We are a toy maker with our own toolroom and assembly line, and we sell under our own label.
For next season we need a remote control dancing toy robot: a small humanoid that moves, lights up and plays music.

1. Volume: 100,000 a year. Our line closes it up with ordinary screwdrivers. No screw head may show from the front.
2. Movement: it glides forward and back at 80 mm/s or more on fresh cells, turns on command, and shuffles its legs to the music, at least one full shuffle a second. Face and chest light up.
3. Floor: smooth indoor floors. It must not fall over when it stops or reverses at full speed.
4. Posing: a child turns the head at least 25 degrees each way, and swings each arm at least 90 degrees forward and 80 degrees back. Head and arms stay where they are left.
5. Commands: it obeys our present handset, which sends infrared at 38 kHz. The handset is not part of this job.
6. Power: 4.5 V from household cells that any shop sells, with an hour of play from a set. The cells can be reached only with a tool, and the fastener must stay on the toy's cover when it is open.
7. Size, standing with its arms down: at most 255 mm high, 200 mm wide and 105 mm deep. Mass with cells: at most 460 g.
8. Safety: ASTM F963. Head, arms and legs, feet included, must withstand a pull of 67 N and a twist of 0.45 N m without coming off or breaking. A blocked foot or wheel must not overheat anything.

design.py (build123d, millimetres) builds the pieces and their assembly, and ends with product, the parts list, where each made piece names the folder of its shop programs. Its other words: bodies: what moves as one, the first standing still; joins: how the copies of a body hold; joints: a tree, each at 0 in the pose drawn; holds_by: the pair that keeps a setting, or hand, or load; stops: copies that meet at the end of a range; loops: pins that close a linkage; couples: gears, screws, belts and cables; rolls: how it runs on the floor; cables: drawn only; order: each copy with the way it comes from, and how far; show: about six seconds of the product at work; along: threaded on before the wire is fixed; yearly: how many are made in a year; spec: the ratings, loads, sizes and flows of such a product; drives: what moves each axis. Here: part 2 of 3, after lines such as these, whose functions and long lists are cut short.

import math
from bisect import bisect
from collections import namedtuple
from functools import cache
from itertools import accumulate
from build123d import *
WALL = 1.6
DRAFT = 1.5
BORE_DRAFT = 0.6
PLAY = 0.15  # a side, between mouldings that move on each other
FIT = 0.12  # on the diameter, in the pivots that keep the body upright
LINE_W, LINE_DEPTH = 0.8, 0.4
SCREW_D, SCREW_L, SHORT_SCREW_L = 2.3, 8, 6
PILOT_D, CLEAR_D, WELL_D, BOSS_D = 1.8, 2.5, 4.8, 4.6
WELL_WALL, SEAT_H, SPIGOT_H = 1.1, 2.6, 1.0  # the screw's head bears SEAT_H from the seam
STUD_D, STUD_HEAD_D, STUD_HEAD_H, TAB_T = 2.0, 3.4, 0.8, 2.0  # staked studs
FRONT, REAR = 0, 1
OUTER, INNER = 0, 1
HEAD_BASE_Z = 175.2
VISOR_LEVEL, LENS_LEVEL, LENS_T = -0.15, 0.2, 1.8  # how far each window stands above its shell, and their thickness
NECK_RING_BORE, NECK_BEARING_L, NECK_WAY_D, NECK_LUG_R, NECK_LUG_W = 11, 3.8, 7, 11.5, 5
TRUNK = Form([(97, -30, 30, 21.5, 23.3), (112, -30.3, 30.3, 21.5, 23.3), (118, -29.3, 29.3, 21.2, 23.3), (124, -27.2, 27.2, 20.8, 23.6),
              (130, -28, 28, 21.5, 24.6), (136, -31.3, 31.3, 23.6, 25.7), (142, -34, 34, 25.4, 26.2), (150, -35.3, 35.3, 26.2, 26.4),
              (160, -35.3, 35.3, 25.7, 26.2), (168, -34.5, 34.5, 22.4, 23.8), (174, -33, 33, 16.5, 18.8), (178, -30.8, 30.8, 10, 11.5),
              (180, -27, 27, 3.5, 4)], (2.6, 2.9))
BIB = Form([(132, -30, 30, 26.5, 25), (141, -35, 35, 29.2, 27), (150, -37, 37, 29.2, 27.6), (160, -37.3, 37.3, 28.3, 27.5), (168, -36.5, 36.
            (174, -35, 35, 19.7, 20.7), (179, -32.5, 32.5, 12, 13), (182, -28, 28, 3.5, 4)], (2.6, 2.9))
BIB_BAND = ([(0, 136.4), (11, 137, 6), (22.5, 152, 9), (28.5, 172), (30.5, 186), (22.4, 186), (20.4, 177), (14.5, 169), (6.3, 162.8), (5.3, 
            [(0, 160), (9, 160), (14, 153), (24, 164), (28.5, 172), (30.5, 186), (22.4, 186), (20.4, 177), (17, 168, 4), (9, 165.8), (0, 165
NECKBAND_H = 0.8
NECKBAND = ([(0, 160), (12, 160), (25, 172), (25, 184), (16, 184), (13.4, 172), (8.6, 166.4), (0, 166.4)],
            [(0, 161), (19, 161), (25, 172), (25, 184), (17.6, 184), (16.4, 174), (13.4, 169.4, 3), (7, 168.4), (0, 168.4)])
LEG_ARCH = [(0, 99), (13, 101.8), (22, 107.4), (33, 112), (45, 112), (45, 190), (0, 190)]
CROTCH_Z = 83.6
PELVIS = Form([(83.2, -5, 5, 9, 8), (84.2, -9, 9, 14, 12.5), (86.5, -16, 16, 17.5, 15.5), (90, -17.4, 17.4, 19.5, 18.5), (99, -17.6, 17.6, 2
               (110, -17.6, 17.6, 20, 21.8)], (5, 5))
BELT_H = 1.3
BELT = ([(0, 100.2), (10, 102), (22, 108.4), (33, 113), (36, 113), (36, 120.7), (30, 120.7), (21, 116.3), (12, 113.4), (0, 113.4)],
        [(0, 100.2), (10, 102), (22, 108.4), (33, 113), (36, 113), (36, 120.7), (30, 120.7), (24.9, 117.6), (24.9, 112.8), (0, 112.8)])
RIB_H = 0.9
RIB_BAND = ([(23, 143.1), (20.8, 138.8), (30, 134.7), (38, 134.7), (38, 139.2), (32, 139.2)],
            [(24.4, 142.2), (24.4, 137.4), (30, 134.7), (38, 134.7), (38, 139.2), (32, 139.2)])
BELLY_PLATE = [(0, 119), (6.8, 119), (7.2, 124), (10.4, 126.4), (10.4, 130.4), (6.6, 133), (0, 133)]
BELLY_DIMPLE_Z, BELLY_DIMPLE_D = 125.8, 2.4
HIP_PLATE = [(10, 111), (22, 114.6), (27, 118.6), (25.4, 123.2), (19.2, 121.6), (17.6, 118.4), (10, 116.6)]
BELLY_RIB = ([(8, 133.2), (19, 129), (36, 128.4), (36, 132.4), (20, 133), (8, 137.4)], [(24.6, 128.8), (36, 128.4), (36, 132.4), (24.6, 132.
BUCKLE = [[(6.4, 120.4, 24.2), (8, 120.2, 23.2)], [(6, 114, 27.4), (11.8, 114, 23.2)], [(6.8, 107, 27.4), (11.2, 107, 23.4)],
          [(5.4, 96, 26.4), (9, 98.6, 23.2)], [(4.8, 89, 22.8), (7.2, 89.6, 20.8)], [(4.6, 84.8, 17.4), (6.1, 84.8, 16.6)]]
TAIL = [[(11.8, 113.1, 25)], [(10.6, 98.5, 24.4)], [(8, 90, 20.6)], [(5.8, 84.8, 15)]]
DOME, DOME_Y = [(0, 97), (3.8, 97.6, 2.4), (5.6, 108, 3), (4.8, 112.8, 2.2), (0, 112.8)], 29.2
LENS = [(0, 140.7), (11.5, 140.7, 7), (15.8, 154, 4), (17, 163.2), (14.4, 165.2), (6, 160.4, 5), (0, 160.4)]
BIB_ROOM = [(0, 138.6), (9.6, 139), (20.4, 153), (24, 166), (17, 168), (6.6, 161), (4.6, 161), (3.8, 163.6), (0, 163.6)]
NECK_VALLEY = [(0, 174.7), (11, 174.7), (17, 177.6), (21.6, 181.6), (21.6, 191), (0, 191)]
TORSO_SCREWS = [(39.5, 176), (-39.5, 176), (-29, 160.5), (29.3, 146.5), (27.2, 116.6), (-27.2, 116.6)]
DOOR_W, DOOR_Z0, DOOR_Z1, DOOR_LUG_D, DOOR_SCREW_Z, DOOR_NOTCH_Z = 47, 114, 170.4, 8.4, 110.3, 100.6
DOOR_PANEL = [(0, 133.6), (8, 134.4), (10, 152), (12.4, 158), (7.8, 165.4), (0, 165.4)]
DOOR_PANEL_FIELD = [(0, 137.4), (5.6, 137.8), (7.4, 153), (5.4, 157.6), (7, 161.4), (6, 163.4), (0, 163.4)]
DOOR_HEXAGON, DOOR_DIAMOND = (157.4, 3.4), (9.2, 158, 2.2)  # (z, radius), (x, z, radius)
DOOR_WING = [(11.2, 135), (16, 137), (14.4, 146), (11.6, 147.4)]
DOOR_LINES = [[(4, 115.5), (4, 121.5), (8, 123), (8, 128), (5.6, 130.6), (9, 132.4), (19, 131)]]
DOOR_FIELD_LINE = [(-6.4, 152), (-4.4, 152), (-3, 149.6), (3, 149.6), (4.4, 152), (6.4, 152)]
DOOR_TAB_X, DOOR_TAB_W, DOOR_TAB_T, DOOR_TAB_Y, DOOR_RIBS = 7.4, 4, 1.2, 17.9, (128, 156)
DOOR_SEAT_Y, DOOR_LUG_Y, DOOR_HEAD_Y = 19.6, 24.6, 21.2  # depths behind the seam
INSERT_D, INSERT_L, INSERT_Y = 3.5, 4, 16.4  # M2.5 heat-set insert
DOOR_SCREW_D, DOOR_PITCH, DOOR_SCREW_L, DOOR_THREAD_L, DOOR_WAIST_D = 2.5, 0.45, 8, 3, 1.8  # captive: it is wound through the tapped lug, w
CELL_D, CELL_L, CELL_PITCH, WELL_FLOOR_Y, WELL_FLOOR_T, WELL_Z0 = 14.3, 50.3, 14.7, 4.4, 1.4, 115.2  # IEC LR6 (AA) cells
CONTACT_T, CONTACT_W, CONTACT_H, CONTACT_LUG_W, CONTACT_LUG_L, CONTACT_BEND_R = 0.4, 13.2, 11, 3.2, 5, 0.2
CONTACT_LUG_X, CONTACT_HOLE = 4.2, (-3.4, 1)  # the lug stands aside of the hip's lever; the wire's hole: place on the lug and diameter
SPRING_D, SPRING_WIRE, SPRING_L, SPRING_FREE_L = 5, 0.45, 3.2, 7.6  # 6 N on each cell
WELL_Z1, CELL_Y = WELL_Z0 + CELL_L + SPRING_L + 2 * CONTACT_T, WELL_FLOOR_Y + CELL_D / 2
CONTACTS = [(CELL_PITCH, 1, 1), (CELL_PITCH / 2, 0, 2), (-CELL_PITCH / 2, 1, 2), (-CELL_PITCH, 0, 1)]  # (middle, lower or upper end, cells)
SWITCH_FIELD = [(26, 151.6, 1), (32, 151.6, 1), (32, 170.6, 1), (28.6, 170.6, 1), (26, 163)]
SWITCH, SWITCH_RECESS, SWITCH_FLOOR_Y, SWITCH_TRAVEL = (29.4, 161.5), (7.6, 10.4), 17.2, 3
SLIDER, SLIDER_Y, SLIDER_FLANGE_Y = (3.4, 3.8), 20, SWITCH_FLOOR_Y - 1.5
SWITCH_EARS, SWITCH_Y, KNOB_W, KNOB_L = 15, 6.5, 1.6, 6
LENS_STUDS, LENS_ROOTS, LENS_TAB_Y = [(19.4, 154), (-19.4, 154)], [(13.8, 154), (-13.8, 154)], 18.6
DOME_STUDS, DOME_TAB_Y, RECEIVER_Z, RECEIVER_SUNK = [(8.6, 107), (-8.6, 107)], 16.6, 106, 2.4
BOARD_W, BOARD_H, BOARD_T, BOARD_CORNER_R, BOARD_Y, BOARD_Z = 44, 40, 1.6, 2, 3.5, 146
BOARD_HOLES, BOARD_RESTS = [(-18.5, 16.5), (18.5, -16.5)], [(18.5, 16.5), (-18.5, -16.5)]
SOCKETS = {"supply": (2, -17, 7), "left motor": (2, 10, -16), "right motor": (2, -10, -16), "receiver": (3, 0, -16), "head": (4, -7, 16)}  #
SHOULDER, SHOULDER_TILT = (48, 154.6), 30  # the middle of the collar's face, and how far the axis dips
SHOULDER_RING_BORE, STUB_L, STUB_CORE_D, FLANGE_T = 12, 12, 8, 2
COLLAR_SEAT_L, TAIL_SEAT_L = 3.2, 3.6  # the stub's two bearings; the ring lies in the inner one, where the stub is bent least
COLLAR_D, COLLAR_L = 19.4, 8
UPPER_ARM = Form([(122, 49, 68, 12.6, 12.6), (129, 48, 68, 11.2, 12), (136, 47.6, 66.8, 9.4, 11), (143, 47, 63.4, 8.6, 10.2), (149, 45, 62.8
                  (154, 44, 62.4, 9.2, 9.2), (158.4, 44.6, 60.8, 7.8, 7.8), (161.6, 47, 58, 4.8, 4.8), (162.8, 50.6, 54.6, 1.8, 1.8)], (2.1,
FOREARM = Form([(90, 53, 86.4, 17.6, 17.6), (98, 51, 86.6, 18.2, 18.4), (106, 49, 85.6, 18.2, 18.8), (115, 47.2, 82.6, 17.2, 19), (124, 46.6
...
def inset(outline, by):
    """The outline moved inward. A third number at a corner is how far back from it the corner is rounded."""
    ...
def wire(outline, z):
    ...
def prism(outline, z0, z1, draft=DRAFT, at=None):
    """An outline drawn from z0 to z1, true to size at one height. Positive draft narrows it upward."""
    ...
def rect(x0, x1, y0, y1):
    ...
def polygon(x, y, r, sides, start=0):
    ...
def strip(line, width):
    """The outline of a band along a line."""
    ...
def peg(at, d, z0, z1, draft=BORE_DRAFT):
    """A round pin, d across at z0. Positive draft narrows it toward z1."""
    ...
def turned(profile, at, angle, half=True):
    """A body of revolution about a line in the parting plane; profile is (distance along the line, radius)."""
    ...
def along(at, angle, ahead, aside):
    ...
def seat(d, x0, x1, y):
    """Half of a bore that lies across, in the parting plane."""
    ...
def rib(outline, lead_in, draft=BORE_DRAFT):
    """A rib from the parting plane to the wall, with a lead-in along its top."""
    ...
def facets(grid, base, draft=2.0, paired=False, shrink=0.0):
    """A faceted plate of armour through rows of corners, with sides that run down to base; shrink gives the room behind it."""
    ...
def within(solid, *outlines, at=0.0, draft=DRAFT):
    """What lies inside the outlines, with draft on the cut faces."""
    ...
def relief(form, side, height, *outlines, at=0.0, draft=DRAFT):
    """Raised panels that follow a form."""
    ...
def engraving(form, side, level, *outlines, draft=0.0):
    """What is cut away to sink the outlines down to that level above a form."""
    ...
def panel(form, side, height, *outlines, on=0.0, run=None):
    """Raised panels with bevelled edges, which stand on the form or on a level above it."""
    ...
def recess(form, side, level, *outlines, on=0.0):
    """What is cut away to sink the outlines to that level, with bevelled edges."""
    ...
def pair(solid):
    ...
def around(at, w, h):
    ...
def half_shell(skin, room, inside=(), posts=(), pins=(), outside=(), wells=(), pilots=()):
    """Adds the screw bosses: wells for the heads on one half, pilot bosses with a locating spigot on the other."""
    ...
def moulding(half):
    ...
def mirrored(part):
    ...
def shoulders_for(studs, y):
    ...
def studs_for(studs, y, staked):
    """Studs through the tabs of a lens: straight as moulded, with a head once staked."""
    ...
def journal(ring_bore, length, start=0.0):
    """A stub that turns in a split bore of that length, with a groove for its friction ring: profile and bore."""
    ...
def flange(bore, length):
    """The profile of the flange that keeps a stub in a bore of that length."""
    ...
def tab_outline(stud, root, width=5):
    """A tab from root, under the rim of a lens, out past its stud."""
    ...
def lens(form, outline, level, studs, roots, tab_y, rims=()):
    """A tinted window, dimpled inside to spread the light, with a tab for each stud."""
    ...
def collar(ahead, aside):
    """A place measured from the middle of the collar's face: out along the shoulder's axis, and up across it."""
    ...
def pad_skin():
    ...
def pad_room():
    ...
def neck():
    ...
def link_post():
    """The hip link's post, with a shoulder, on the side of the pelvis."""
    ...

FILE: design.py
def torso_skin(side):
    with BuildPart() as skin:
        add(within(body(TRUNK, side), whole(LEG_ARCH)))
        add(panel(TRUNK, side, 0.7, *both(BELLY_RIB[side])))
        if side == FRONT:
            add(panel(TRUNK, side, 1.1, whole(BELLY_PLATE)))
            add(peg((0, BELLY_DIMPLE_Z), BELLY_DIMPLE_D, 10, 30, 0).cut(body(TRUNK, side, 0.4)), mode=Mode.SUBTRACT)
            add(panel(TRUNK, side, 0.7, *both(HIP_PLATE)))
        else:
            add(engraving(TRUNK, side, -LINE_DEPTH, SWITCH_FIELD), mode=Mode.SUBTRACT)
        add(panel(TRUNK, side, BELT_H, whole(BELT[side]), run=0.8))
        add(panel(TRUNK, side, RIB_H, *both(RIB_BAND[side]), run=0.6))
        add(panel(TRUNK, side, NECKBAND_H, whole(NECKBAND[side])))
        add(within(body(BIB, side), whole(BIB_BAND[side])))
        add(within(body(PELVIS, side), rect(-30, 30, CROTCH_Z, 120), draft=1))
        add(facets((BUCKLE, TAIL)[side], 6, paired=True))
        add(pair(pad_skin()))
        add(prism(whole(NECK_VALLEY), -1, 40, -BORE_DRAFT, at=0), mode=Mode.SUBTRACT)
        add(neck())
        if side == FRONT:
            z = HEAD_BASE_Z + NECK_BEARING_L + PLAY
            add(prism(rect(-NECK_LUG_W / 2, NECK_LUG_W / 2, z + 0.1, z + FLANGE_T - 0.1), 6, NECK_LUG_R, BORE_DRAFT, at=NECK_LUG_R))
        else:
            add(prism(around(SWITCH, SWITCH_RECESS[0] + 1.8, SWITCH_RECESS[1] + 1.8), 9, SWITCH_FLOOR_Y + 0.5, at=SWITCH_FLOOR_Y))
            add(pair(link_post()))
    return skin.part


def torso_room(side):
    with BuildPart() as room:
        add(within(body(TRUNK, side, -WALL), inset(whole(LEG_ARCH), WALL)))
        if side == FRONT:
            add(within(body(BIB, side, -WALL), whole(BIB_ROOM)))
            add(prism(rect(-4.8, 4.8, CROTCH_Z + 1.9, 90), 0, 13.6))
        add(within(body(PELVIS, side, -WALL), rect(-30, 30, CROTCH_Z + 2, 120)))
        add(facets((BUCKLE, TAIL)[side], 5, paired=True, shrink=WALL + 0.2))
        add(pair(pad_room()))
        add(prism(inset(whole(NECK_VALLEY), -WALL), -1, 40, -BORE_DRAFT, at=0), mode=Mode.SUBTRACT)
    return room.part


def rocker_swing(hip):
    """The rocker's angle when the right leg is so far forward."""
    return -math.degrees(math.asin(LEVER_R * lean(hip) / ROCKER_ARM))


def lever_stop(side):
    """The pad on which a lever's edge lies flat at the end of the swing."""
    normal, (width, z0, z1) = Vector(0, -lean(SWING), 1).normalized(), LEVER_STOPS[side]
    face = Plane(Vector(0, HIP_Z, 0) + normal * ((LEVER_Y, -LEVER_Y)[side] + LEVER_W / 2 + 0.03), z_dir=normal)
    return prism(around((LEVER_X + LEVER_T / 2, (z0 + z1) / 2), width, z1 - z0), 0, 30, -BORE_DRAFT).split(face, Keep.TOP)


def rocker_keeper(floor):
    """A finger on the back of the battery well that keeps the rocker on its post."""
    y, z = along((0, HIP_Z), 90 - LEVER_LEAN, LEVER_R + ROCKER_T / 2, ROCKER_EDGE[0][1] + 0.4)
    return prism(rect(-3, 3, z + 0.3, z + 0.3 + WALL), -y - 2, floor + 0.5, -BORE_DRAFT)


def shoulder_box():
    """Both bearings of an arm's stub, tied by a web on either side of its flange."""
    across = journal(SHOULDER_RING_BORE, TAIL_SEAT_L)[1] + 1.8
    outline = lambda *sizes: [collar(*corner) for corner in rect(*sizes)]
    pocket = prism(outline(TAIL_SEAT_L - STUB_L, 0.05 - COLLAR_SEAT_L, -across, across), -2, 31, BORE_DRAFT, at=0)
    return prism(outline(-STUB_L, 1, -across - 1.3, across + 1.3), -1, 30, -BORE_DRAFT).cut(pocket)


def torso_joints(side):
    """What both halves have: seats for neck and shoulders; a cradle for the hip block, and a thick cheek and a stop for each leg's lever."""
    bore, x, cheek = journal(SHOULDER_RING_BORE, TAIL_SEAT_L)[1], BLOCK_SCREWS[0][0], LEVER_X + LEVER_T + PLAY
    cradle_top, cradle_depth, cheek_top = ((HIP_Z + 5, 4, HIP_Z + 12), (WELL_Z0 - 1, WELL_FLOOR_Y - WELL_FLOOR_T, HIP_Z + 8.6))[side]
    cradle = prism(rect(x - CRADLE_T / 2, x + CRADLE_T / 2, 83, cradle_top), cradle_depth, 30, -BORE_DRAFT)
    inside = [*pair(shoulder_box()), *pair(cradle), *pair(rib(rect(cheek, PELVIS_X - 0.2, 84, cheek_top), 0.7 * (side == FRONT) + 0.1)), *pair(lever_stop(side))]
    pins = [turned([(-2.9, NECK_WAY_D / 2), (7, NECK_WAY_D / 2)], (0, HEAD_BASE_Z), 90), *pair(turned([(-STUB_L - 0.5, bore), (1, bore)], SHOULDER, -SHOULDER_TILT)),
            *pair(seat(BLOCK_D + 0.1, x - CRADLE_T, x + CRADLE_T, HIP_Z)), *pair(seat(HUB_D + 0.4, cheek - 0.6, PELVIS_X + 1.4, HIP_Z))]
    return inside, pins


def door_outline(bottom=DOOR_Z0):
    return [(x, z, 1) for x, z in rect(-DOOR_W / 2, DOOR_W / 2, bottom, DOOR_Z1)]


def door_edge():
    x, bottom, top, corner = DOOR_W / 2 - 0.2, DOOR_Z0 + 0.35, DOOR_Z1 - 0.2, 0.6
    return whole([(0, bottom), (x - corner, bottom), (x, bottom + corner), (x, top - corner), (x - corner, top), (0, top)])


def tongue(d, z0):
    """A U-shaped outline that hangs from the door's lower edge down to z0."""
    return [(-d / 2, DOOR_Z0 + 1.1), (-d / 2, z0, d / 2 - 0.1), (d / 2, z0, d / 2 - 0.1), (d / 2, DOOR_Z0 + 1.1)]


def battery_well():
    half = 1.5 * CELL_PITCH + 0.15
    with BuildPart() as well:
        add(prism(rect(-half, half, WELL_Z0, WELL_Z1), WELL_FLOOR_Y, 40, -BORE_DRAFT))
        for x in (-CELL_PITCH / 2, CELL_PITCH / 2):
            add(prism(rect(x - 1.5, x + 1.5, WELL_Z0 + 9, WELL_Z1 - 9), WELL_FLOOR_Y - 1, WELL_FLOOR_Y + 3.6, 14, at=WELL_FLOOR_Y), mode=Mode.SUBTRACT)
        for x, end, _ in CONTACTS:
            lug, z = ((x - CONTACT_LUG_X, WELL_Z0), (x + CONTACT_LUG_X, WELL_Z1 - 1))[end]
            add(prism(rect(lug - CONTACT_LUG_W / 2 - 0.2, lug + CONTACT_LUG_W / 2 + 0.2, z, z + 1), WELL_FLOOR_Y - 2, WELL_FLOOR_Y + 0.5, 0))
        for x, end in ((CELL_PITCH / 2, 1), (-CELL_PITCH / 2, 0)):
            z, way = ((WELL_Z0, 1), (WELL_Z1, -1))[end]
            tee = [(0.55, -1), (0.55, 0.6), (1.3, 0.6), (1.3, 1.5), (-1.3, 1.5), (-1.3, 0.6), (-0.55, 0.6), (-0.55, -1)]
            add(prism([(x + a, z + way * b) for a, b in tee], WELL_FLOOR_Y - 1, WELL_FLOOR_Y + 2.8, BORE_DRAFT), mode=Mode.SUBTRACT)
    return well.part


@cache
def torso_half(side, staked=True):
    inside, pins = torso_joints(side)
    if side == FRONT:
        inside += [*shoulders_for(LENS_STUDS, LENS_TAB_Y), *shoulders_for(DOME_STUDS, DOME_TAB_Y)]
        posts = studs_for(LENS_STUDS, LENS_TAB_Y, staked) + studs_for(DOME_STUDS, DOME_TAB_Y, staked)
        outside = [prism(whole(LENS), 19.6, 40, -1, at=26), prism(whole(DOME), DOME_TAB_Y, 40, -BORE_DRAFT)]
        return half_shell(torso_skin(side), torso_room(side), inside, posts, pins, outside, pilots=[(-x, z) for x, z in TORSO_SCREWS])

    # battery well, with the door's ledge (relieved where the door swings), the slots for its tabs and the boss for its insert
    screw, floor = (0, DOOR_SCREW_Z), WELL_FLOOR_Y - WELL_FLOOR_T
    inside += [prism(rect(-DOOR_W / 2 - 0.3, DOOR_W / 2 + 0.3, WELL_Z0 - 1.6, WELL_Z1 + 1.3), floor, 40, -3),
               prism(tongue(DOOR_LUG_D + 2.6, DOOR_SCREW_Z - 5.6), DOOR_SEAT_Y - 1.4, 40, -DRAFT),
               prism(tongue(INSERT_D + 3.4, DOOR_SCREW_Z - INSERT_D), INSERT_Y - INSERT_L, 40, -BORE_DRAFT), prism(tongue(DOOR_LUG_D + 2.4, DOOR_NOTCH_Z - 1.3), 20.6, 40, -1)]
    outside = [battery_well(), engraving(TRUNK, side, -WALL - 0.1, door_outline(), draft=BORE_DRAFT), peg(screw, 2.7, INSERT_Y - 0.5, DOOR_SEAT_Y + 0.5, 0),
               prism(tongue(DOOR_LUG_D + 0.3, DOOR_SCREW_Z - DOOR_LUG_D / 2 - 0.45), DOOR_SEAT_Y, 40, -1), prism(tongue(DOOR_LUG_D, DOOR_NOTCH_Z), 22, 40, -DRAFT)]
    outside.append(engraving(TRUNK, side, -WALL - 0.8, inset(door_outline(DOOR_Z1 - 9), 0.03), draft=BORE_DRAFT))
    pins.append(peg(screw, INSERT_D, INSERT_Y - INSERT_L - 0.5, INSERT_Y, 0))
    for x in (DOOR_TAB_X, -DOOR_TAB_X):
        outside.append(prism(rect(x - DOOR_TAB_W / 2 - 0.2, x + DOOR_TAB_W / 2 + 0.2, WELL_Z1 - 1, DOOR_Z1 - 0.04), DOOR_TAB_Y - 1.9, 30, -BORE_DRAFT))
        pins.append(prism(rect(x - DOOR_TAB_W / 2 - 0.5, x + DOOR_TAB_W / 2 + 0.5, DOOR_Z1 - 0.1, DOOR_Z1 + 2), 0, DOOR_TAB_Y + 0.1, BORE_DRAFT, at=DOOR_TAB_Y))

    # switch
    inside.append(prism(around((SWITCH[0] - 0.6, SWITCH[1]), SWITCH_RECESS[0] + 2.8, SWITCH_RECESS[1] + 2), SWITCH_FLOOR_Y - 1.4, 40, -DRAFT))
    outside += [prism([(*p, 1) for p in around(SWITCH, *SWITCH_RECESS)], SWITCH_FLOOR_Y, 40, -DRAFT),
                prism(around(SWITCH, SLIDER[0] + 0.5, SLIDER[1] + SWITCH_TRAVEL + 0.8), SWITCH_FLOOR_Y - 3.4, SWITCH_FLOOR_Y + 0.5, 0)]
    pins.append(prism(around(SWITCH, SLIDER[0] + 2, SWITCH_EARS - BOSS_D - 0.2), SWITCH_Y, SWITCH_FLOOR_Y - 1.35, BORE_DRAFT, at=SWITCH_FLOOR_Y - 1.35))
    for z in (SWITCH[1] - SWITCH_EARS / 2, SWITCH[1] + SWITCH_EARS / 2):
        inside.append(peg((SWITCH[0], z), BOSS_D, SWITCH_Y, 30, -BORE_DRAFT))
        pins.append(peg((SWITCH[0], z), PILOT_D, SWITCH_Y - 0.5, SWITCH_Y + 6.3, BORE_DRAFT))

    # the board's posts, the hip block's bosses, and the link posts' cores and backing
    inside += pair(prism(rect(14, 20, HIP_Z + LINK_RISE - 3, HIP_Z + LINK_RISE + 3), 11, 30, -BORE_DRAFT))
    posts = [peg((-x, BOARD_Z + z), BOSS_D + 0.2, floor + 0.5, -BOARD_Y, BORE_DRAFT) for x, z in BOARD_HOLES]
    posts += [peg((-x, BOARD_Z + z), 2.6, floor + 0.5, -BOARD_Y, BORE_DRAFT) for x, z in BOARD_RESTS]
    pins += [peg((-x, BOARD_Z + z), PILOT_D, -BOARD_Y - 0.5, SCREW_L - BOARD_T - BOARD_Y + 0.6, BORE_DRAFT) for x, z in BOARD_HOLES]
    posts.append(rocker_keeper(floor))
    for x, z, depth in BLOCK_SCREWS:
        inside.append(peg((x, z), BOSS_D, depth, 40, -BORE_DRAFT))
        pins.append(peg((x, z), PILOT_D + 0.05, depth - 0.5, min(depth + 15, 18)))
    outside += pair(Solid.make_cone(0.9, 0.75, 12, Plane((LINK_X1 + 0.5, HIP_Z + LINK_RISE, -LINK_Y), z_dir=(-1, 0, 0))))
    return half_shell(torso_skin(side), torso_room(side), inside, posts, pins, outside, wells=TORSO_SCREWS)


def make_torso_front(staked=True):
    return moulding(torso_half(FRONT, staked))


def make_torso_rear():
    return moulding(torso_half(REAR))


def door_tab(x):
    return rect(x - DOOR_TAB_W / 2, x + DOOR_TAB_W / 2, DOOR_Z1 - 1.5, DOOR_Z1 + 1.6)

def make_battery_door(hole=DOOR_SCREW_D):
    screw, (x, z, r) = (0, DOOR_SCREW_Z), DOOR_DIAMOND
    with BuildPart() as plate:
        add(body(TRUNK, REAR))
        add(engraving(TRUNK, REAR, -LINE_DEPTH, *(o for line in DOOR_LINES for o in both(strip(line, LINE_W)))), mode=Mode.SUBTRACT)
        add(panel(TRUNK, REAR, NECKBAND_H, whole(NECKBAND[REAR])))
        add(within(body(BIB, REAR), whole(BIB_BAND[REAR])))
        add(panel(TRUNK, REAR, 0.7, *both(DOOR_WING)))
        add(panel(TRUNK, REAR, 1.8, inset(whole(DOOR_PANEL), -0.6), run=1.2))
        add(recess(TRUNK, REAR, 1.0, whole(DOOR_PANEL_FIELD), on=1.8), mode=Mode.SUBTRACT)
        add(engraving(TRUNK, REAR, 1.0 - LINE_DEPTH, strip(DOOR_FIELD_LINE, LINE_W)), mode=Mode.SUBTRACT)
        add(panel(TRUNK, REAR, 2.2, polygon(0, *DOOR_HEXAGON, 6), on=1.0, run=0.7))
        add(relief(TRUNK, REAR, 2.2, *both(polygon(x, z, r, 4)), at=28, draft=1))
    with BuildPart() as door:
        add(within(plate.part, door_edge(), at=21, draft=BORE_DRAFT))
        add(body(TRUNK, REAR, -WALL), mode=Mode.SUBTRACT)
        for z in DOOR_RIBS:
            add(prism(around((0, z), 2 * CELL_PITCH + 3, 1), WELL_FLOOR_Y + CELL_D + 0.2, 40, -BORE_DRAFT) & body(TRUNK, REAR, -WALL / 2))
        add(prism(tongue(DOOR_LUG_D, DOOR_SCREW_Z - DOOR_LUG_D / 2), DOOR_SEAT_Y, DOOR_LUG_Y, 1))
        add(prism(rect(-DOOR_LUG_D / 2 - 0.02, DOOR_LUG_D / 2 + 0.02, DOOR_Z0 + 0.1, DOOR_Z0 + 1.12), DOOR_SEAT_Y, 22.6, 0))
        add([peg(screw, 5.3, DOOR_HEAD_Y, 30, -1), peg(screw, hole, 15, 30, 0)], mode=Mode.SUBTRACT)
        for x in (DOOR_TAB_X, -DOOR_TAB_X):
            add(prism(door_tab(x), DOOR_TAB_Y - DOOR_TAB_T, DOOR_TAB_Y, 0))
            add(prism(rect(x - DOOR_TAB_W / 2, x + DOOR_TAB_W / 2, DOOR_Z1 - 1.5, DOOR_Z1 - 0.12), DOOR_TAB_Y - DOOR_TAB_T, 30, 0) & body(TRUNK, REAR, -WALL / 2))
    return door.part


def make_chest_lens():
    return lens(BIB, LENS, LENS_LEVEL, LENS_STUDS, LENS_ROOTS, LENS_TAB_Y)


def make_belt_dome():
    """A cup of plastic that passes infrared, with cheeks and ledges for the receiver."""
    edge, top = inset(whole(DOME), 0.1), DOME_Y - DOME_TAB_Y
    with BuildPart() as dome:
        add(prism(edge, 0, top - 2, BORE_DRAFT))
        add(Solid.make_loft([wire(inset(edge, (top - 2) * lean(BORE_DRAFT) + by), z) for by, z in ((0, top - 2), (0.35, top - 0.8), (1.4, top))]))
        for stud in DOME_STUDS:
            add(prism(tab_outline(stud, (stud[0] / 2, stud[1]), 4.2), 0, TAB_T, 0))
            add(peg(stud, STUD_D + 0.15, -1, TAB_T + 0.5, 0), mode=Mode.SUBTRACT)
        add(prism(inset(edge, 1.2), -1, top - 1.4, 1, at=0), mode=Mode.SUBTRACT)
        add(pair(prism(rect(3.13, 4.5, RECEIVER_Z - 2.5, RECEIVER_Z + 2.5), 0, top - 1.2, -BORE_DRAFT)))
        add(pair(prism(rect(2.3, 3.6, RECEIVER_Z - 0.5, RECEIVER_Z + 0.5), RECEIVER_SUNK, top - 1.2, -BORE_DRAFT)))
    return dome.part


def make_switch_slider():
    socket = SLIDER_FLANGE_Y - SWITCH_Y - KNOB_L
    with BuildPart() as slider:
        with BuildSketch():
            Rectangle(SLIDER[0] + 1.4, SLIDER[1] + SWITCH_TRAVEL - 0.6)
        extrude(amount=-1)
        with BuildSketch():
            Rectangle(*SLIDER)
        extrude(amount=SLIDER_Y - SLIDER_FLANGE_Y, taper=1)
        with Locations((0, 0, SLIDER_Y - SLIDER_FLANGE_Y)), GridLocations(1, 1.1, 1, 3):
            Cylinder(0.3, SLIDER[0], rotation=(0, 90, 0), mode=Mode.SUBTRACT)
        with BuildSketch(Plane.XY.offset(-1)):
            Rectangle(KNOB_W + 2.2, KNOB_W + 2.2)
        extrude(amount=-socket - 2, taper=1)
        with BuildSketch(Plane.XY.offset(-socket)):
            Rectangle(KNOB_W + 0.1, KNOB_W + 0.1)
        extrude(amount=-4, mode=Mode.SUBTRACT)
    return slider.part


def contact_outline(cells):
    """A plate across the cells' ends, with a lug that passes the well's floor."""
    half, a, b = (CONTACT_W + (cells - 1) * CELL_PITCH) / 2, CONTACT_LUG_X - CONTACT_LUG_W / 2, CONTACT_LUG_X + CONTACT_LUG_W / 2
    right = [(half, 0, 0.3), (half, CONTACT_H, 3)]
    return [(a, 0), (a, -CONTACT_LUG_L, 0.3), (b, -CONTACT_LUG_L, 0.3), (b, 0), *right, *both(right)[1]]


def contact_blank(cells):
    with BuildPart() as plate:
        with BuildSketch():
            outline = contact_outline(cells)
            Polygon(*(p[:2] for p in outline), align=None)
            for radius in (3, 0.3):
                fillet([v for v in vertices() if any(p[2:] == (radius,) and math.dist(p[:2], (v.X, v.Y)) < 0.01 for p in outline)], radius)
            with Locations((CONTACT_LUG_X, CONTACT_HOLE[0])):
                Circle(CONTACT_HOLE[1] / 2, mode=Mode.SUBTRACT)
        extrude(amount=CONTACT_T)
    return plate.part


def lug_turn():
    """The line round which the lug is bent over behind the floor, and the length that the bend takes up."""
    return Axis((0, -WELL_FLOOR_T, -CONTACT_BEND_R), (1, 0, 0)), (CONTACT_BEND_R + CONTACT_T / 2) * math.pi / 2


def contact(cells):
    blank, (axis, bend) = contact_blank(cells), lug_turn()
    end = blank.split(Plane.XZ.offset(WELL_FLOOR_T + bend), Keep.TOP)
    with BuildPart() as plate:
        add(blank.split(Plane.XZ.offset(WELL_FLOOR_T), Keep.BOTTOM))
        revolve(plate.faces().sort_by(Axis.Y)[0], axis, 90)
        add(end.translate((0, bend, 0)).rotate(axis, 90))
    return plate.part


def make_end_contact():
    return contact(1)


def make_bridge_contact():
    return contact(2)


def make_contact_spring():
    with BuildPart() as spring:
        with BuildSketch():
            Circle(SPRING_D / 2)
            Circle(SPRING_D / 2 - SPRING_WIRE, mode=Mode.SUBTRACT)
        extrude(amount=SPRING_L)
    return spring.part


def socket_pins(name):
    ways, x, y = SOCKETS[name]
    return [(x + 2 * k - ways + 1, y) for k in range(ways)]


def make_main_board():
    with BuildPart() as board:
        with BuildSketch():
            RectangleRounded(BOARD_W, BOARD_H, BOARD_CORNER_R)
            with Locations(*BOARD_HOLES):
                Circle(CLEAR_D / 2, mode=Mode.SUBTRACT)
        extrude(amount=BOARD_T)
    return board.part


# ---------------------------------------------------------------- arms
def cuff_edge(lift):
    return [(x, CUFF_Z + lift + (x - CUFF_X) * lean(CUFF_TILT)) for x in (95, 40)]


def beyond_collar(gap):
    return [collar(gap, 16), collar(gap, -45), collar(50, -45), collar(50, 16)]


def stub():
    """The collar, and behind it the plain outer journal, the flange and the grooved tail."""
    groove, bore = journal(SHOULDER_RING_BORE, TAIL_SEAT_L, STUB_L - TAIL_SEAT_L)
    r, keeper = bore - PLAY, flange(bore, COLLAR_SEAT_L)
    return turned([(-COLLAR_L, COLLAR_D / 2 - 3.6), (-COLLAR_L / 3, COLLAR_D / 2 - 0.7, 2), (-PLAY - 0.25, COLLAR_D / 2), (-PLAY - 0.1, r, 0.2), *keeper, (keeper[-1][0] + 0.05, r),
                   *groove, (STUB_L + 0.1, r), (STUB_L + 0.4, r - 0.4), (STUB_L + 0.55, 0)], SHOULDER, 180 - SHOULDER_TILT)


def arm_skin(side):
    with BuildPart() as hand:
        add(body(HAND, side))
        for height, outline in KNUCKLES:
            add(panel(HAND, side, height, outline, run=0.7))
        add(panel(HAND, side, KNUCKLES[-1][0] + 0.5, HAND_BAR, on=KNUCKLES[-1][0]))
        add(body(THUMB, side).cut(engraving(THUMB, side, -LINE_DEPTH, strip(THUMB_LINE, LINE_W))) if side == FRONT else body(THUMB, side))
    with BuildPart() as skin:
        add(within(body(FOREARM, side), FOREARM_TOP[side] + cuff_edge(0.6)))
        if side == FRONT:
            add(relief(FOREARM, side, -0.5, ELBOW_PLATE))
        else:
            add(engraving(FOREARM, side, -LINE_DEPTH, strip(FOREARM_LINE, LINE_W)), mode=Mode.SUBTRACT)
        add(panel(FOREARM, side, 0.9, GUARD[side]))
        add(relief(FOREARM, side, CUFF_H, cuff_edge(0) + cuff_edge(CUFF_W)[::-1]))
        add(within(body(UPPER_ARM, side), beyond_collar(PLAY)))
        add(stub())
        add(hand.part)
    return skin.part


def arm_room(side):
    with BuildPart() as room:
        add(within(body(FOREARM, side, -WALL), inset(FOREARM_TOP[side] + cuff_edge(0.6), WALL)))
        add(within(body(UPPER_ARM, side, -WALL), beyond_collar(PLAY + WALL)))
        add(body(HAND, side, -WALL + 0.2))
        if side == FRONT:
            add(body(THUMB_ROOM, side))
    return room.part


@cache
def arm_half(side):
    core = turned([(-2.6, STUB_CORE_D / 2), (STUB_L + 1, STUB_CORE_D / 2)], SHOULDER, 180 - SHOULDER_TILT)
    return half_shell(arm_skin(side), arm_room(side), pins=[core], **{("pilots", "wells")[side]: ARM_SCREWS})


@cache
def make_left_arm_front():
    return moulding(arm_half(FRONT))


@cache
def make_right_arm_rear():
    return moulding(arm_half(REAR))


def make_right_arm_front():
    return mirrored(make_left_arm_front())


def make_left_arm_rear():
    return mirrored(make_right_arm_rear())


# ---------------------------------------------------------------- legs
def cog(side):
    """The emblem at the knee: a toothed rosette on a round boss."""
    top, corners = COG_H[side], ((0.4, 0), (0.4, 0.45), (1.3, 0.55), (1.3, 0.9))
    with BuildPart() as emblem:
        add(peg(COG, COG_D + 0.4, 6, top - 0.7, DRAFT))
        add(prism([along(COG, 360 * (k + t) / COG_TEETH, COG_D / 2 - d, 0) for k in range(COG_TEETH) for d, t in corners], top - 1, top, 0))
        add(peg(COG, 5.4, top + 1, top - 0.4, DRAFT), mode=Mode.SUBTRACT)
        add(peg(COG, 3, top - 1, top + 0.1, DRAFT))
    return emblem.part


def hub_d(x):
    """Hub and bore have the same draft."""
    return HUB_D + 2 * (x - LEVER_X) * lean(BORE_DRAFT)


def lever_back():
    """The plane of the lever's outer face, which has draft toward the front, as the cheek that it bears on has."""
    return Plane((0, 0, LEG_X - LEVER_X - LEVER_T), z_dir=(-lean(BORE_DRAFT), 0, 1))


def lever_outline():
    """It wraps the front of the hub, as the flange that keeps the leg in the pelvis."""
    rear, front, low, top = LEVER_Y - LEVER_W / 2, LEVER_Y + LEVER_W / 2, HIP_Z - HUB_D / 2 + 0.8, HIP_Z + LEVER_H
    return [(rear, low), (9.6, low, 2.4), (front, HIP_Z + 12), (front, top, LEVER_W / 2), (rear, top, LEVER_W / 2)]


def hub():
    hip, tip, back = (0, HIP_Z), LEG_X - HUB_X0, LEG_X - LEVER_X - LEVER_T
    with BuildPart() as pivot:
        add(peg(hip, hub_d(HUB_X1), LEG_X - HUB_X1, tip))
        chamfer(pivot.edges().sort_by(Axis.Z)[-1], 0.6)
        add(prism(lever_outline(), back - 0.5, back + LEVER_T, BORE_DRAFT, at=back + LEVER_T / 2).split(lever_back(), Keep.TOP))
    return pivot.part


def lever_window():
    """For the rocker's ball, with a lead-in."""
    face = LEG_X - LEVER_X
    outline = [(*along((0, HIP_Z), 90 - LEVER_LEAN, *corner), 0.8) for corner in around((LEVER_R + 0.2, 0), LEVER_WINDOW_L, ROCKER_BALL_D + FIT)]
    return Solid.make_loft([wire(inset(outline, by), z) for by, z in ((0.02, face - LEVER_T - 0.5), (-0.02, face - 0.7), (-0.6, face + 0.1))], ruled=True)


def leg_skin(side):
    with BuildPart() as thigh:
        add(within(body(THIGH, side).fuse(*panel(THIGH, side, 0.45, THIGH_SLEEVE[side])), rect(-30, 30, KNEE_Z, 120)))
        add(engraving(THIGH, side, -LINE_DEPTH, strip(THIGH_LINE[side], LINE_W)), mode=Mode.SUBTRACT)
    with BuildPart() as skin:
        add(body(SHIN, side))
        add(panel(SHIN, side, CAPE_H, CAPE[side], run=0.8))
        add(panel(SHIN, side, HEM_H, *HEM_BAND, KNEE_BAND))
        if side == INNER:
            add(panel(SHIN, side, 0.8, INNER_FIN))
        if side == OUTER:
            add(panel(SHIN, side, FIN_H, FIN))
            add(Compound([peg((y, z), d, 5, 30, 0) for y, z, d in FIN_DOTS]).cut(body(SHIN, side, FIN_H - LINE_DEPTH)), mode=Mode.SUBTRACT)
            add(recess(SHIN, side, 0.9, LOUVRE_FRAME, on=FIN_H), mode=Mode.SUBTRACT)
            slats = [around((LOUVRE_Y, LOUVRE_Z + k * LOUVRE_PITCH), LOUVRE_W, LOUVRE_PITCH - 1.1) for k in range(LOUVRES)]
            add(recess(SHIN, side, 0.5, *slats, on=0.9), mode=Mode.SUBTRACT)
            add(engraving(SHIN, side, HEM_H - LINE_DEPTH, *(around(at, 1.8, LINE_W) for at in HEM_VENTS), polygon(*KNEE_RIVET, 0.7, 6)), mode=Mode.SUBTRACT)
        add(thigh.part)
        for plate in (SHIN_PLATE, KNEE_PLATE, SHIN_WEDGE, SHIN_GEM):
            add(facets(plate, 0, 6))
        add(facets(CALF_PLATE, 0, 14))
        add(cog(side))
        if side == INNER:
            add(hub())
    return skin.part


def leg_room(side):
    with BuildPart() as room:
        add(body(SHIN, side, -WALL))
        add(within(body(THIGH, side, -WALL), rect(-30, 30, KNEE_Z + WALL, 120)))
        add(facets(KNEE_PLATE, 0, 6, shrink=WALL + 0.2))
        add(peg(COG, COG_D - 3.2, 4, COG_H[side] - 2.2, DRAFT))
        if side == OUTER:
            add(relief(SHIN, side, HEM_RELIEF - WALL, *(strip(HEM[side][k:k + 2], 2 * HEM_RELIEF_W) for k in (1, 4))))
    return room.part


@cache
def leg_half(side):
    hip, ankle, way = (0, HIP_Z), (0, ANKLE_Z), (1, -1)[side]
    face, end = (way * (FOOT_X - LEG_X) + reach for reach in (ANKLE_BOSS_X + 0.2, ANKLE_PIN_L / 2 + 0.2))
    inside = [peg(ankle, ANKLE_PIN_D + 3, face, 40, -DRAFT)]
    pins = [prism(HEM[side] + [(33, 5), (-33, 5)], 0, 32, BORE_DRAFT), peg(ankle, ANKLE_PIN_D + 0.15, face - 0.5, end, BORE_DRAFT)]
    if side == OUTER:
        return half_shell(leg_skin(side), leg_room(side), inside, (), pins, pilots=LEG_SCREWS)
    mouth, t = LEG_X - HUB_X1, THIGH_RIB_T / 2
    inside += [peg(hip, hub_d(HUB_X1) - 0.2, mouth, 40, -BORE_DRAFT), prism(rect(-t, t, THIGH_RIB_Z, HIP_Z - HUB_BORE / 2 - 1), 0.4, 30, -BORE_DRAFT),
               prism(rect(0, 20, HIP_Z - t, HIP_Z + t), mouth - 0.01, 30, -BORE_DRAFT), prism(strip([hip, LEG_SCREWS[2]], THIGH_RIB_T), mouth - 0.02, 30, -BORE_DRAFT)]
    pins += [peg(hip, HUB_BORE, LEG_X - HUB_X0 + 0.5, mouth - 0.5, -BORE_DRAFT)]
    outside = [lever_window(), prism(LINK_NOTCH, 0, 14, -DRAFT)]
    y, z = LEG_SCREWS[1]
    outside.append(prism(rect(y - 6, y, z - 1.8, z + 1.8), SEAT_H + 0.6, 14, -DRAFT))  # the calf's well opens to the rear
    return half_shell(leg_skin(side), leg_room(side), inside, (), pins, outside, wells=LEG_SCREWS)


@cache
def make_right_leg_outer():
    return moulding(leg_half(OUTER))


@cache
def make_left_leg_inner():
    return moulding(leg_half(INNER))


def make_left_leg_outer():
    return mirrored(make_right_leg_outer())


def make_right_leg_inner():
    return mirrored(make_left_leg_inner())


def make_hip_link():
    """The same at both ends, so that one piece serves either leg."""
    half = (HIP_Z - ANKLE_Z) / 2
    with BuildPart() as link:
        line = [(0, -half), (2.5, 4 - half), (LINK_CRANK, 13 - half), (LINK_CRANK, half - 13), (2.5, half - 4), (0, half)]
        add(prism(strip(line, LINK_W), 0, LINK_T, 1))
        x, y = (2.5 + LINK_CRANK) / 2, half - 8.5  # the pad ends half way down each crank
        add(prism(strip([(x, -y), *line[2:4], (x, y)], LINK_W - 0.2), -LINK_PAD_T, 1, -1, at=0))
        for y in (half, -half):
            add(peg((0, y), LINK_EYE_D, 0, LINK_X1 - LINK_X0, BORE_DRAFT))
            add(peg((0, y), LINK_POST_D + FIT, -0.1, LINK_X1 - LINK_X0 + 0.1, -BORE_DRAFT), mode=Mode.SUBTRACT)
        chamfer([e for face in link.faces().group_by(Axis.Z)[-1] for e in face.inner_wires()[0].edges()], LEAD_IN)
    return link.part


def block_way():
    """The opening by which the motors' plugs leave the hip block, and the driver reaches its lower screw."""
    (x, z, depth), (width, low, high) = BLOCK_SCREWS[2], BLOCK_WAY
    return [prism(rect(-width / 2, width / 2, low, high), 0, BLOCK_D, -BORE_DRAFT), peg((x, z), WELL_D, BLOCK_LUG_T - depth, 1, -BORE_DRAFT)]


def post_plane():
    """Its Z runs from the hip up the rocker's post, and its Y forward."""
    z, y = along((0, 0), 90 - LEVER_LEAN, 1, 0)
    return Plane((0, HIP_Z, 0), (-1, 0, 0), (0, y, z))


def rocker_post():
    """The webs' ends are the journal; below it, three of them stand out as its shoulder and gussets."""
    w, r = POST_WEB_T / 2, ROCKER_PIVOT_D / 2
    webs = lambda rear, side, front: whole([(0, -rear), (w - 0.1, -rear), (w, -w), (side, -w), (side, w), (w, w), (w - 0.15, front), (0, front)])
    with BuildPart() as post:
        add(prism(webs(r + 1, r + 1, r + 1), 4, POST_TOP, 0))
        Cylinder(r, 2 * POST_TOP, mode=Mode.INTERSECT)
        add(Solid.make_loft([wire(webs(w + 0.5, POST_X, front), z) for front, z in ((r + 4.4, 4), (r + 1.4, POST_SHOULDER))], ruled=True))
    return post_plane().location * post.part


def block_bore():
    """One of the two bores, with a lead-in."""
    r = lambda x: (hub_d(x) + HUB_FIT) / 2
    return turned([(0, r(0)), (BLOCK_X - 0.5, r(BLOCK_X - 0.5)), (BLOCK_X + 0.1, r(BLOCK_X) + 0.6)], (0, HIP_Z), 0, False)


def make_hip_block():
    """Carries both legs' hubs in closed bores, and the rocker on its post."""
    r, (width, low, high), (x, z, depth) = BLOCK_D / 2, BLOCK_WAY, BLOCK_SCREWS[2]
    ear_z, ear_depth = BLOCK_SCREWS[0][1:]
    with BuildPart() as block:
        add(turned([(-BLOCK_X, r), (BLOCK_X, r)], (0, HIP_Z), 0, False))
        add(rocker_post())
        add(prism(rect(-POST_X, POST_X, HIP_Z, HIP_Z + r + 0.1), -ear_depth, 3.6, -BORE_DRAFT))
        add(pair(prism(rect(POST_X, BLOCK_X, HIP_Z, ear_z + 2.8), -ear_depth, BLOCK_LUG_T - ear_depth, 0)))
        add(prism(inset(rect(-width / 2, width / 2, low + 0.45, high), -BLOCK_WALL), 0, r + 1, BORE_DRAFT))
        add(peg((x, z), BOSS_D + 2.6, 0, -depth - SPIGOT_H))
        add([*pair(block_bore()), *block_way(), peg((x, z), BOSS_D + 0.1, -depth, -depth - SPIGOT_H - 0.5, -DRAFT)], mode=Mode.SUBTRACT)
        add([peg((x, z), CLEAR_D, -depth - 0.5, BLOCK_LUG_T - depth + 0.5, 0) for x, z, depth in BLOCK_SCREWS], mode=Mode.SUBTRACT)
    return block.part


def make_rocker():
    """Turns on the hip block's post."""
    with BuildPart() as rocker:
        with BuildSketch():
            right = [*((x, -w) for x, w in ROCKER_EDGE), *ROCKER_EDGE[::-1]]
            Polygon(*right, *both(right)[1], align=None)
        extrude(amount=ROCKER_T / 2, both=True)
        with GridLocations(2 * ROCKER_ARM, 1, 2, 1):
            Sphere(ROCKER_BALL_D / 2)
        Box(4 * ROCKER_ARM, 2 * ROCKER_ARM, ROCKER_T, mode=Mode.INTERSECT)
        Hole((ROCKER_PIVOT_D + FIT) / 2)
        chamfer([e for face in rocker.faces().filter_by(Axis.Z) for hole in face.inner_wires() for e in hole.edges()], LEAD_IN)
    return rocker.part


def wire_pin(d, length):
    with BuildPart() as pin:
        Cylinder(d / 2, length)
        chamfer(pin.edges().filter_by(GeomType.CIRCLE), d / 10)
    return pin.part


def make_ankle_pin():
    return wire_pin(ANKLE_PIN_D, ANKLE_PIN_L)


# ---------------------------------------------------------------- feet
def foot_skin(side):
    with BuildPart() as shoe:
        add(body(FOOT, side))
        add(engraving(FOOT, side, -LINE_DEPTH, *(strip(line, LINE_W) for line in INSTEP_LINES)), mode=Mode.SUBTRACT)
        add(panel(FOOT, side, FOOT_BAND_H, FOOT_BAND))
        add(engraving(FOOT, side, FOOT_BAND_H - LINE_DEPTH, SOLE_NOTCH, *(strip(line, LINE_W) for line in FOOT_LINES)), mode=Mode.SUBTRACT)
        add(panel(FOOT, side, FOOT_BAND_H + 0.5, SOLE_RIM, on=FOOT_BAND_H))
    with BuildPart() as skin:
        add(within(shoe.part, SOLE, draft=1))
        add([prism(TOWER, 0, TOWER_W[side]), prism(SKID, 0, SKID_W / 2)])
        add(peg((0, ANKLE_Z), ANKLE_BOSS_D + 0.4, 2, ANKLE_BOSS_X, BORE_DRAFT))
    return skin.part

def foot_room(side):
    with BuildPart() as room:
        add(within(body(FOOT, side, -WALL), inset(SOLE, WALL), draft=1))
        add(prism(inset(TOWER, WALL), 0, TOWER_W[side] - 1.4))
    return room.part


@cache
def foot_half(side):
    ankle, eye, idler = (0, ANKLE_Z), (LINK_Y, ANKLE_Z + LINK_RISE), (IDLER_Y, IDLER_D / 2)
    near, far = FOOT_X - LINK_X1 - 0.2, FOOT_X - LINK_X0 + 0.2
    inside = [peg(ankle, ANKLE_BOSS_D, TOWER_W[side] - 1.5, 40, -BORE_DRAFT), peg(idler, SHAFT_D + 2.6, IDLER_X + IDLER_W + 0.4, 40, -1)]
    pins = [peg(idler, SHAFT_D + 0.25, IDLER_X + IDLER_W, IDLER_AXLE_L / 2 + 0.3, BORE_DRAFT)]
    for y in CASE_PEGS:
        inside.append(peg((y, AXLE_Z), CASE_PEG_D + 2.2, CASE_REAR_X + 0.15, 40, -1))
        pins.append(peg((y, AXLE_Z), CASE_PEG_D + 0.15, CASE_REAR_X - 0.3, CASE_PEG_X + 0.4, BORE_DRAFT))

    # the gear tray and the idlers come through the sole
    for y0, y1, x in ((AXLE_Y - TYRE_D / 2 - TYRE_ROOM - CASE_WALL - 0.5, CASE_STEP_Y + 1, CASE_REAR_X + 0.2), (CASE_STEP_Y - 0.4, MOTOR_Y + 10.4, CASE_X + 0.2),
                      (MOTOR_Y + 9, IDLER_Y + IDLER_D / 2 + 0.4, IDLER_X + IDLER_W + 0.3)):
        pins.append(prism(rect(y0, y1, 0.5, SOLE_Z + WALL + 0.9 + x / 100), 0, x, BORE_DRAFT))
    outside = [peg(ankle, ANKLE_PIN_D + 0.1, TOWER_W[side] - 2, ANKLE_BOSS_X + 0.5, -BORE_DRAFT)]
    if side == OUTER:
        inside.append(peg(eye, LINK_POST_D + 2.6, -1, 40, -1))
        pins += [peg(eye, LINK_POST_D + 0.15, -near - 0.5, 2, BORE_DRAFT), prism(rect(-8, -3.6, 34, 39), 0, 2.6)]
        return half_shell(foot_skin(side), foot_room(side), inside, [peg(eye, LINK_POST_D + 2.4, 0.3, -near, 1)], pins, outside, pilots=FOOT_SCREWS)
    slot = prism([(-21, eye[1] - 5), (-3.6, eye[1] - 5), (-3.6, 39), (-21, 39)], 0, far, BORE_DRAFT)
    post = peg(eye, LINK_POST_D + 2 * (far - near) * lean(BORE_DRAFT), far + 0.5, -1.6, BORE_DRAFT)
    outside.append(peg(eye, 1.6, 0, far + 2, -BORE_DRAFT))
    return half_shell(foot_skin(side), foot_room(side), inside, [post], pins + [slot.cut(post)], outside, wells=FOOT_SCREWS)


@cache
def make_right_foot_outer():
    return moulding(foot_half(OUTER))


@cache
def make_left_foot_inner():
    return moulding(foot_half(INNER))


def make_left_foot_outer():
    return mirrored(make_right_foot_outer())


def make_right_foot_inner():
    return mirrored(make_left_foot_inner())


# ---------------------------------------------------------------- the drive in each foot
def case_box(less):
    """The gear case's half, or with less its room: wide round the motor, narrow round the wheels."""
    x, rear, front, h = CASE_X - less, CASE_REAR_X - less, MOTOR_Y + MOTOR_D / 2 + 0.15 + CASE_WALL - less, CASE_H - less
    back = AXLE_Y - TYRE_D / 2 - TYRE_ROOM - 0.2 - CASE_WALL + less
    with BuildPart() as box:
        add(prism(whole([(0, back), (rear, back), (rear, CASE_STEP_Y + less), (x, CASE_STEP_Y + less), (x, front), (0, front)]), 0, h, BORE_DRAFT))
        chamfer(box.faces().sort_by(Axis.Z)[-1].edges().sort_by(Axis.Y)[-1], 3.9 - less * 0.6)
        if not less:
            chamfer([e for e in box.edges() if abs(e.center().X) > x - 0.2 and e.center().Z > 1 and e.center().Y > CASE_STEP_Y + 1], 1)
    return box.part


def seat_mouth(d, x0, x1, y):
    """The chamfers along a half bore."""
    r = d / 2 + LEAD_IN
    return Solid.extrude(Face(Wire.make_polygon([(x0, y - r, 0), (x0, y + r, 0), (x0, y + r - 2 * LEAD_IN, 2 * LEAD_IN), (x0, y - r + 2 * LEAD_IN, 2 * LEAD_IN)])), (x1 - x0, 0, 0))


@cache
def case_half(cover):
    """Cover and tray close on the plane of the shafts. The tray is built as the cover is, and mirrored."""
    (g1, g2, g3), (x1, x2, x3) = GEAR_YS, GEAR_XS
    with BuildPart() as skin:
        add(case_box(0))
        add(prism(rect(-CASE_REAR_X, CASE_REAR_X, MOTOR_Y + MOTOR_D / 2 + 0.6, CASE_PEGS[1] + 0.5), 0, 1.1))
        add([seat(CASE_PEG_D, -CASE_PEG_X, CASE_PEG_X, y) for y in CASE_PEGS] + [seat(SHAFT_D + 2.6, -AXLE_L / 2, AXLE_L / 2, AXLE_Y)])
        for x, y in CASE_SCREWS:
            add(peg((x, y), CASE_SPIGOT_D + 2.1, 0, CASE_LUG_T, DRAFT) if cover else peg((x, y), BOSS_D + 0.4, 0, SCREW_L - CASE_LUG_T + 0.3, DRAFT))
        x, y = CASE_SCREWS[1]
        add(prism(rect(x - 1, -CASE_REAR_X + 0.5, y - 1, CASE_STEP_Y + 0.5), 0, 1.3))
        if cover:
            add(turned([(0.1 - CASE_REAR_X, TYRE_D / 2 + TYRE_ROOM + CASE_WALL), (CASE_REAR_X - 0.1, TYRE_D / 2 + TYRE_ROOM + CASE_WALL)], (0, AXLE_Y), 0))
    room = case_box(CASE_WALL)
    wheels = [seat(TYRE_D + 2 * TYRE_ROOM, -TYRE_X - TYRE_W - 0.2, TYRE_X + TYRE_W + 0.2, AXLE_Y)] if cover else []
    ribs = [rect(MOTOR_FACE_X + 0.15, x1 - GEAR_W - PINION_W - 0.2, g1 - 2.4, 30), rect(x1 + 0.2, 20, -20, g1 + 2.6), rect(x2 + 0.2, x2 + 1.3, -20, g2 - 2),
            rect(x3 + 0.2, TYRE_X - 0.4, g3 - 2.4, g3 + 2.4), rect(0.4 - TYRE_X, x3 - GEAR_W - WIDE_PINION_W - 0.2, g3 - 2.4, g3 + 2.4),
            rect(-2.6, x2 - LONG_GEAR_L - 0.2, g2 - 2.4, g2 + 2.4)]
    end, relief = CASE_X - 0.75, CASE_REAR_X - CASE_WALL + GATE_RELIEF_L
    seats = [(MOTOR_NOSE_D + 0.2, MOTOR_FACE_X - 0.5, MOTOR_FACE_X + 2, MOTOR_Y), (MOTOR_TAIL_D + 0.2, -CASE_X - 1, 2 - CASE_X, MOTOR_Y),
             (RUNNING_BORE, -AXLE_L / 2 - 1, AXLE_L / 2 + 1, AXLE_Y), (SHAFT_D + 0.05, MOTOR_FACE_X - 0.5, end, g1), (SHAFT_D + 0.05, end - LONG_SHAFT_L - 0.2, end, g2),
             (SHAFT_D + 0.05, -SHORT_SHAFT_L / 2 - 0.1, SHORT_SHAFT_L / 2 + 0.1, g3), (SHAFT_WAY_D, CASE_X - CASE_WALL - 0.5, CASE_X + 1, MOTOR_Y)]
    pins, posts = [seat(*sizes) for sizes in seats] + [seat(GATE_RELIEF_D, -relief, relief, AXLE_Y)], []
    if cover:
        pins += [peg(at, CASE_SPIGOT_D + 0.06, -0.01, SPIGOT_H + 0.1, DRAFT) for at in CASE_SCREWS]
        outside = [peg(at, CLEAR_D, 0.5, CASE_LUG_T + 0.5, -BORE_DRAFT) for at in CASE_SCREWS]
        outside.append(prism(around((MOTOR_FACE_X - MOTOR_L + 3, MOTOR_Y), 4, 10), CASE_H - 2, CASE_H + 1, -DRAFT))
    else:  # the tray's seats have lead-ins, and its bosses have spigots that locate the cover
        pins += [seat_mouth(*sizes) for sizes in seats] + [peg(at, PILOT_D, -SPIGOT_H - 0.5, SCREW_L - CASE_LUG_T + 0.8, BORE_DRAFT) for at in CASE_SCREWS]
        posts = [peg(at, CASE_SPIGOT_D, 0.01, -SPIGOT_H, DRAFT) for at in CASE_SCREWS]
        outside = pair(prism(around((TYRE_X + TYRE_W / 2 - 0.05, AXLE_Y), TYRE_W + 0.4, 15), CASE_H - 2, CASE_H + 1, -DRAFT))
    return half_shell(skin.part, room.fuse(*wheels) if cover else room, [rib(r, 0.2) for r in ribs], posts, pins, outside)


def make_gear_cover():
    return moulding(case_half(True))


def make_gear_tray():
    return mirrored(moulding(case_half(False)))


def teeth(count, shift, phase):
    """The face of an involute spur gear; with phase 0 a tooth points along Y, with 0.5 a gap."""
    pitch, pressure = MODULE * count / 2, math.radians(20)
    base, root, tip = pitch * math.cos(pressure), pitch + MODULE * (shift - 1.25), pitch + MODULE * (shift + (0.9 if shift > 0 else 1))
    involute = lambda a: math.tan(a) - a
    thick = MODULE * (math.pi / 2 + 2 * shift * math.tan(pressure)) - BACKLASH / 2
    half = lambda r: math.degrees(thick / (2 * pitch) + involute(pressure) - involute(math.acos(base / max(r, base))))
    radii = [max(base, root) + (tip - max(base, root)) * f for f in (0, 0.4, 1)]
    edges = []
    for k in range(count):
        at = lambda r, s, n=0: Vector(along((0, 0), 90 + 360 * (k + n + phase) / count + s * half(r), r, 0))
        edges += [Edge.make_three_point_arc(*(at(r, s) for r in radii)) for s in (-1, 1)]
        edges += [Edge.make_line(at(tip, -1), at(tip, 1)), Edge.make_line(at(root, 1), at(root, -1, 1))]
        if root < base:
            edges += [Edge.make_line(at(root, s), at(base, s)) for s in (-1, 1)]
    return Face(Wire(edges))


def gear(wheel_w, hub_l, pinion_w, bore):
    """From z = 0 down: a wheel, a plain hub and a pinion, as far as it has them."""
    with BuildPart() as part:
        if wheel_w:
            extrude(teeth(WHEEL_TEETH, -SHIFT, 0.5), wheel_w, (0, 0, -1))
        if hub_l:
            add(peg((0, 0), 5.7, -wheel_w, -wheel_w - hub_l, 1))
        if pinion_w:
            extrude(Pos(0, 0, -wheel_w - hub_l) * teeth(PINION_TEETH, SHIFT, 0), pinion_w, (0, 0, -1))
        Hole(bore / 2)
        chamfer(part.faces().sort_by(Axis.Z)[0].inner_wires()[0].edges(), 0.15)
    return part.part


def make_motor_pinion():
    return gear(0, 0, MOTOR_PINION_W, PRESS_BORE)


def make_compound_gear():
    return gear(GEAR_W, 0, PINION_W, RUNNING_BORE)


def make_long_gear():
    """Its bore opens toward both ends, for the two pins that meet in it."""
    with BuildPart() as part:
        add(gear(GEAR_W, LONG_GEAR_L - GEAR_W - PINION_W, PINION_W, SHAFT_D))
        add([peg((0, 0), RUNNING_BORE - 0.07, -LONG_GEAR_L / 2, end, -BORE_DRAFT) for end in (0.1, -LONG_GEAR_L - 0.1)], mode=Mode.SUBTRACT)
    return part.part


def make_wide_gear():
    return gear(GEAR_W, 0, WIDE_PINION_W, RUNNING_BORE)


def make_output_gear():
    """Its lower face lies on the axle's collar, and its hub is the stop for one wheel."""
    with BuildPart() as part:
        add(gear(OUTPUT_GEAR_W, 0, 0, PRESS_BORE))
        add(peg((0, 0), WHEEL_HUB_D, 0, WHEEL_X0 + OUTPUT_GEAR_X - OUTPUT_GEAR_W, 1))
        Hole(PRESS_BORE / 2)
    return part.part


def disc_wheel(d, width, bore, hub_d, below, above):
    """A rim and a hub on a web, cored from both faces; the hub reaches so far below and above the middle, and the axle enters from below."""
    hub, inside, web = hub_d / 2, d / 2 - 1.2, 0.7
    rim = [(hub + 0.06, web), (inside - 0.05, web), (inside, width / 2), (d / 2 - 0.3, width / 2), (d / 2, width / 2 - 0.3)]
    with BuildPart() as wheel:
        with BuildSketch(Plane.XZ):
            Polygon((bore / 2, above), (bore / 2, -below), (hub, -below), *[(r, -z) for r, z in rim], *rim[::-1], (hub, above), align=None)
        revolve(axis=Axis.Z)
        chamfer(wheel.edges().group_by(Axis.Z)[0].filter_by(GeomType.CIRCLE).sort_by(SortBy.RADIUS)[0], 0.15)
    return wheel.part


def make_drive_wheel():
    middle = TYRE_X + TYRE_W / 2
    return disc_wheel(RIM_D, TYRE_W, PRESS_BORE, WHEEL_HUB_D, middle - WHEEL_X0, WHEEL_X1 - middle)


def make_idler_wheel():
    """Runs free on its axle, between the other's hub and a boss of the foot. The gate is on the long end of the hub, which turns with the other's."""
    return disc_wheel(IDLER_D, IDLER_W, RUNNING_BORE, IDLER_HUB_D, IDLER_W / 2 + 0.25, IDLER_X + IDLER_W / 2 - IDLER_HUB_GAP / 2)


def make_tyre():
    with BuildPart() as tyre:
        Cylinder(TYRE_D / 2, TYRE_W - 0.4)
        fillet(tyre.edges().filter_by(GeomType.CIRCLE), 0.5)
        Hole(RIM_D / 2 - TYRE_STRETCH / 2)
    return tyre.part


def make_short_shaft():
    return wire_pin(SHAFT_D, SHORT_SHAFT_L)


def make_long_shaft():
    return wire_pin(SHAFT_D, LONG_SHAFT_L)


def make_drive_axle():
    with BuildPart() as axle:
        add(wire_pin(SHAFT_D, AXLE_L))
        add(peg((0, 0), AXLE_COLLAR_D, OUTPUT_GEAR_X, WHEEL_X0, 0))
    return axle.part


def make_idler_axle():
    return wire_pin(SHAFT_D, IDLER_AXLE_L)


# ---------------------------------------------------------------- bought parts
def pan_screw(d, length, head_d, head_h, point):
    """A pan head with a cross recess; point is the length and the end's diameter of its tip."""
    with BuildPart() as screw:
        with BuildSketch(Plane.XZ):
            Polygon((0, -length), (point[1] / 2, -length), (d / 2, point[0] - length), (d / 2, 0), (head_d / 2, 0), (head_d / 2, 0.55 * head_h),
                    (head_d / 3, head_h), (0, head_h), align=None)
        revolve(axis=Axis.Z)
        with BuildSketch(Plane.XY.offset(head_h)):
            Rectangle(0.55 * head_d, 0.13 * head_d)
            Rectangle(0.13 * head_d, 0.55 * head_d)
        extrude(amount=-0.55 * head_h, mode=Mode.SUBTRACT)
    return screw.part


def make_screw():
    return pan_screw(SCREW_D, SCREW_L, 4.4, 1.9, (1.84, 0.5))
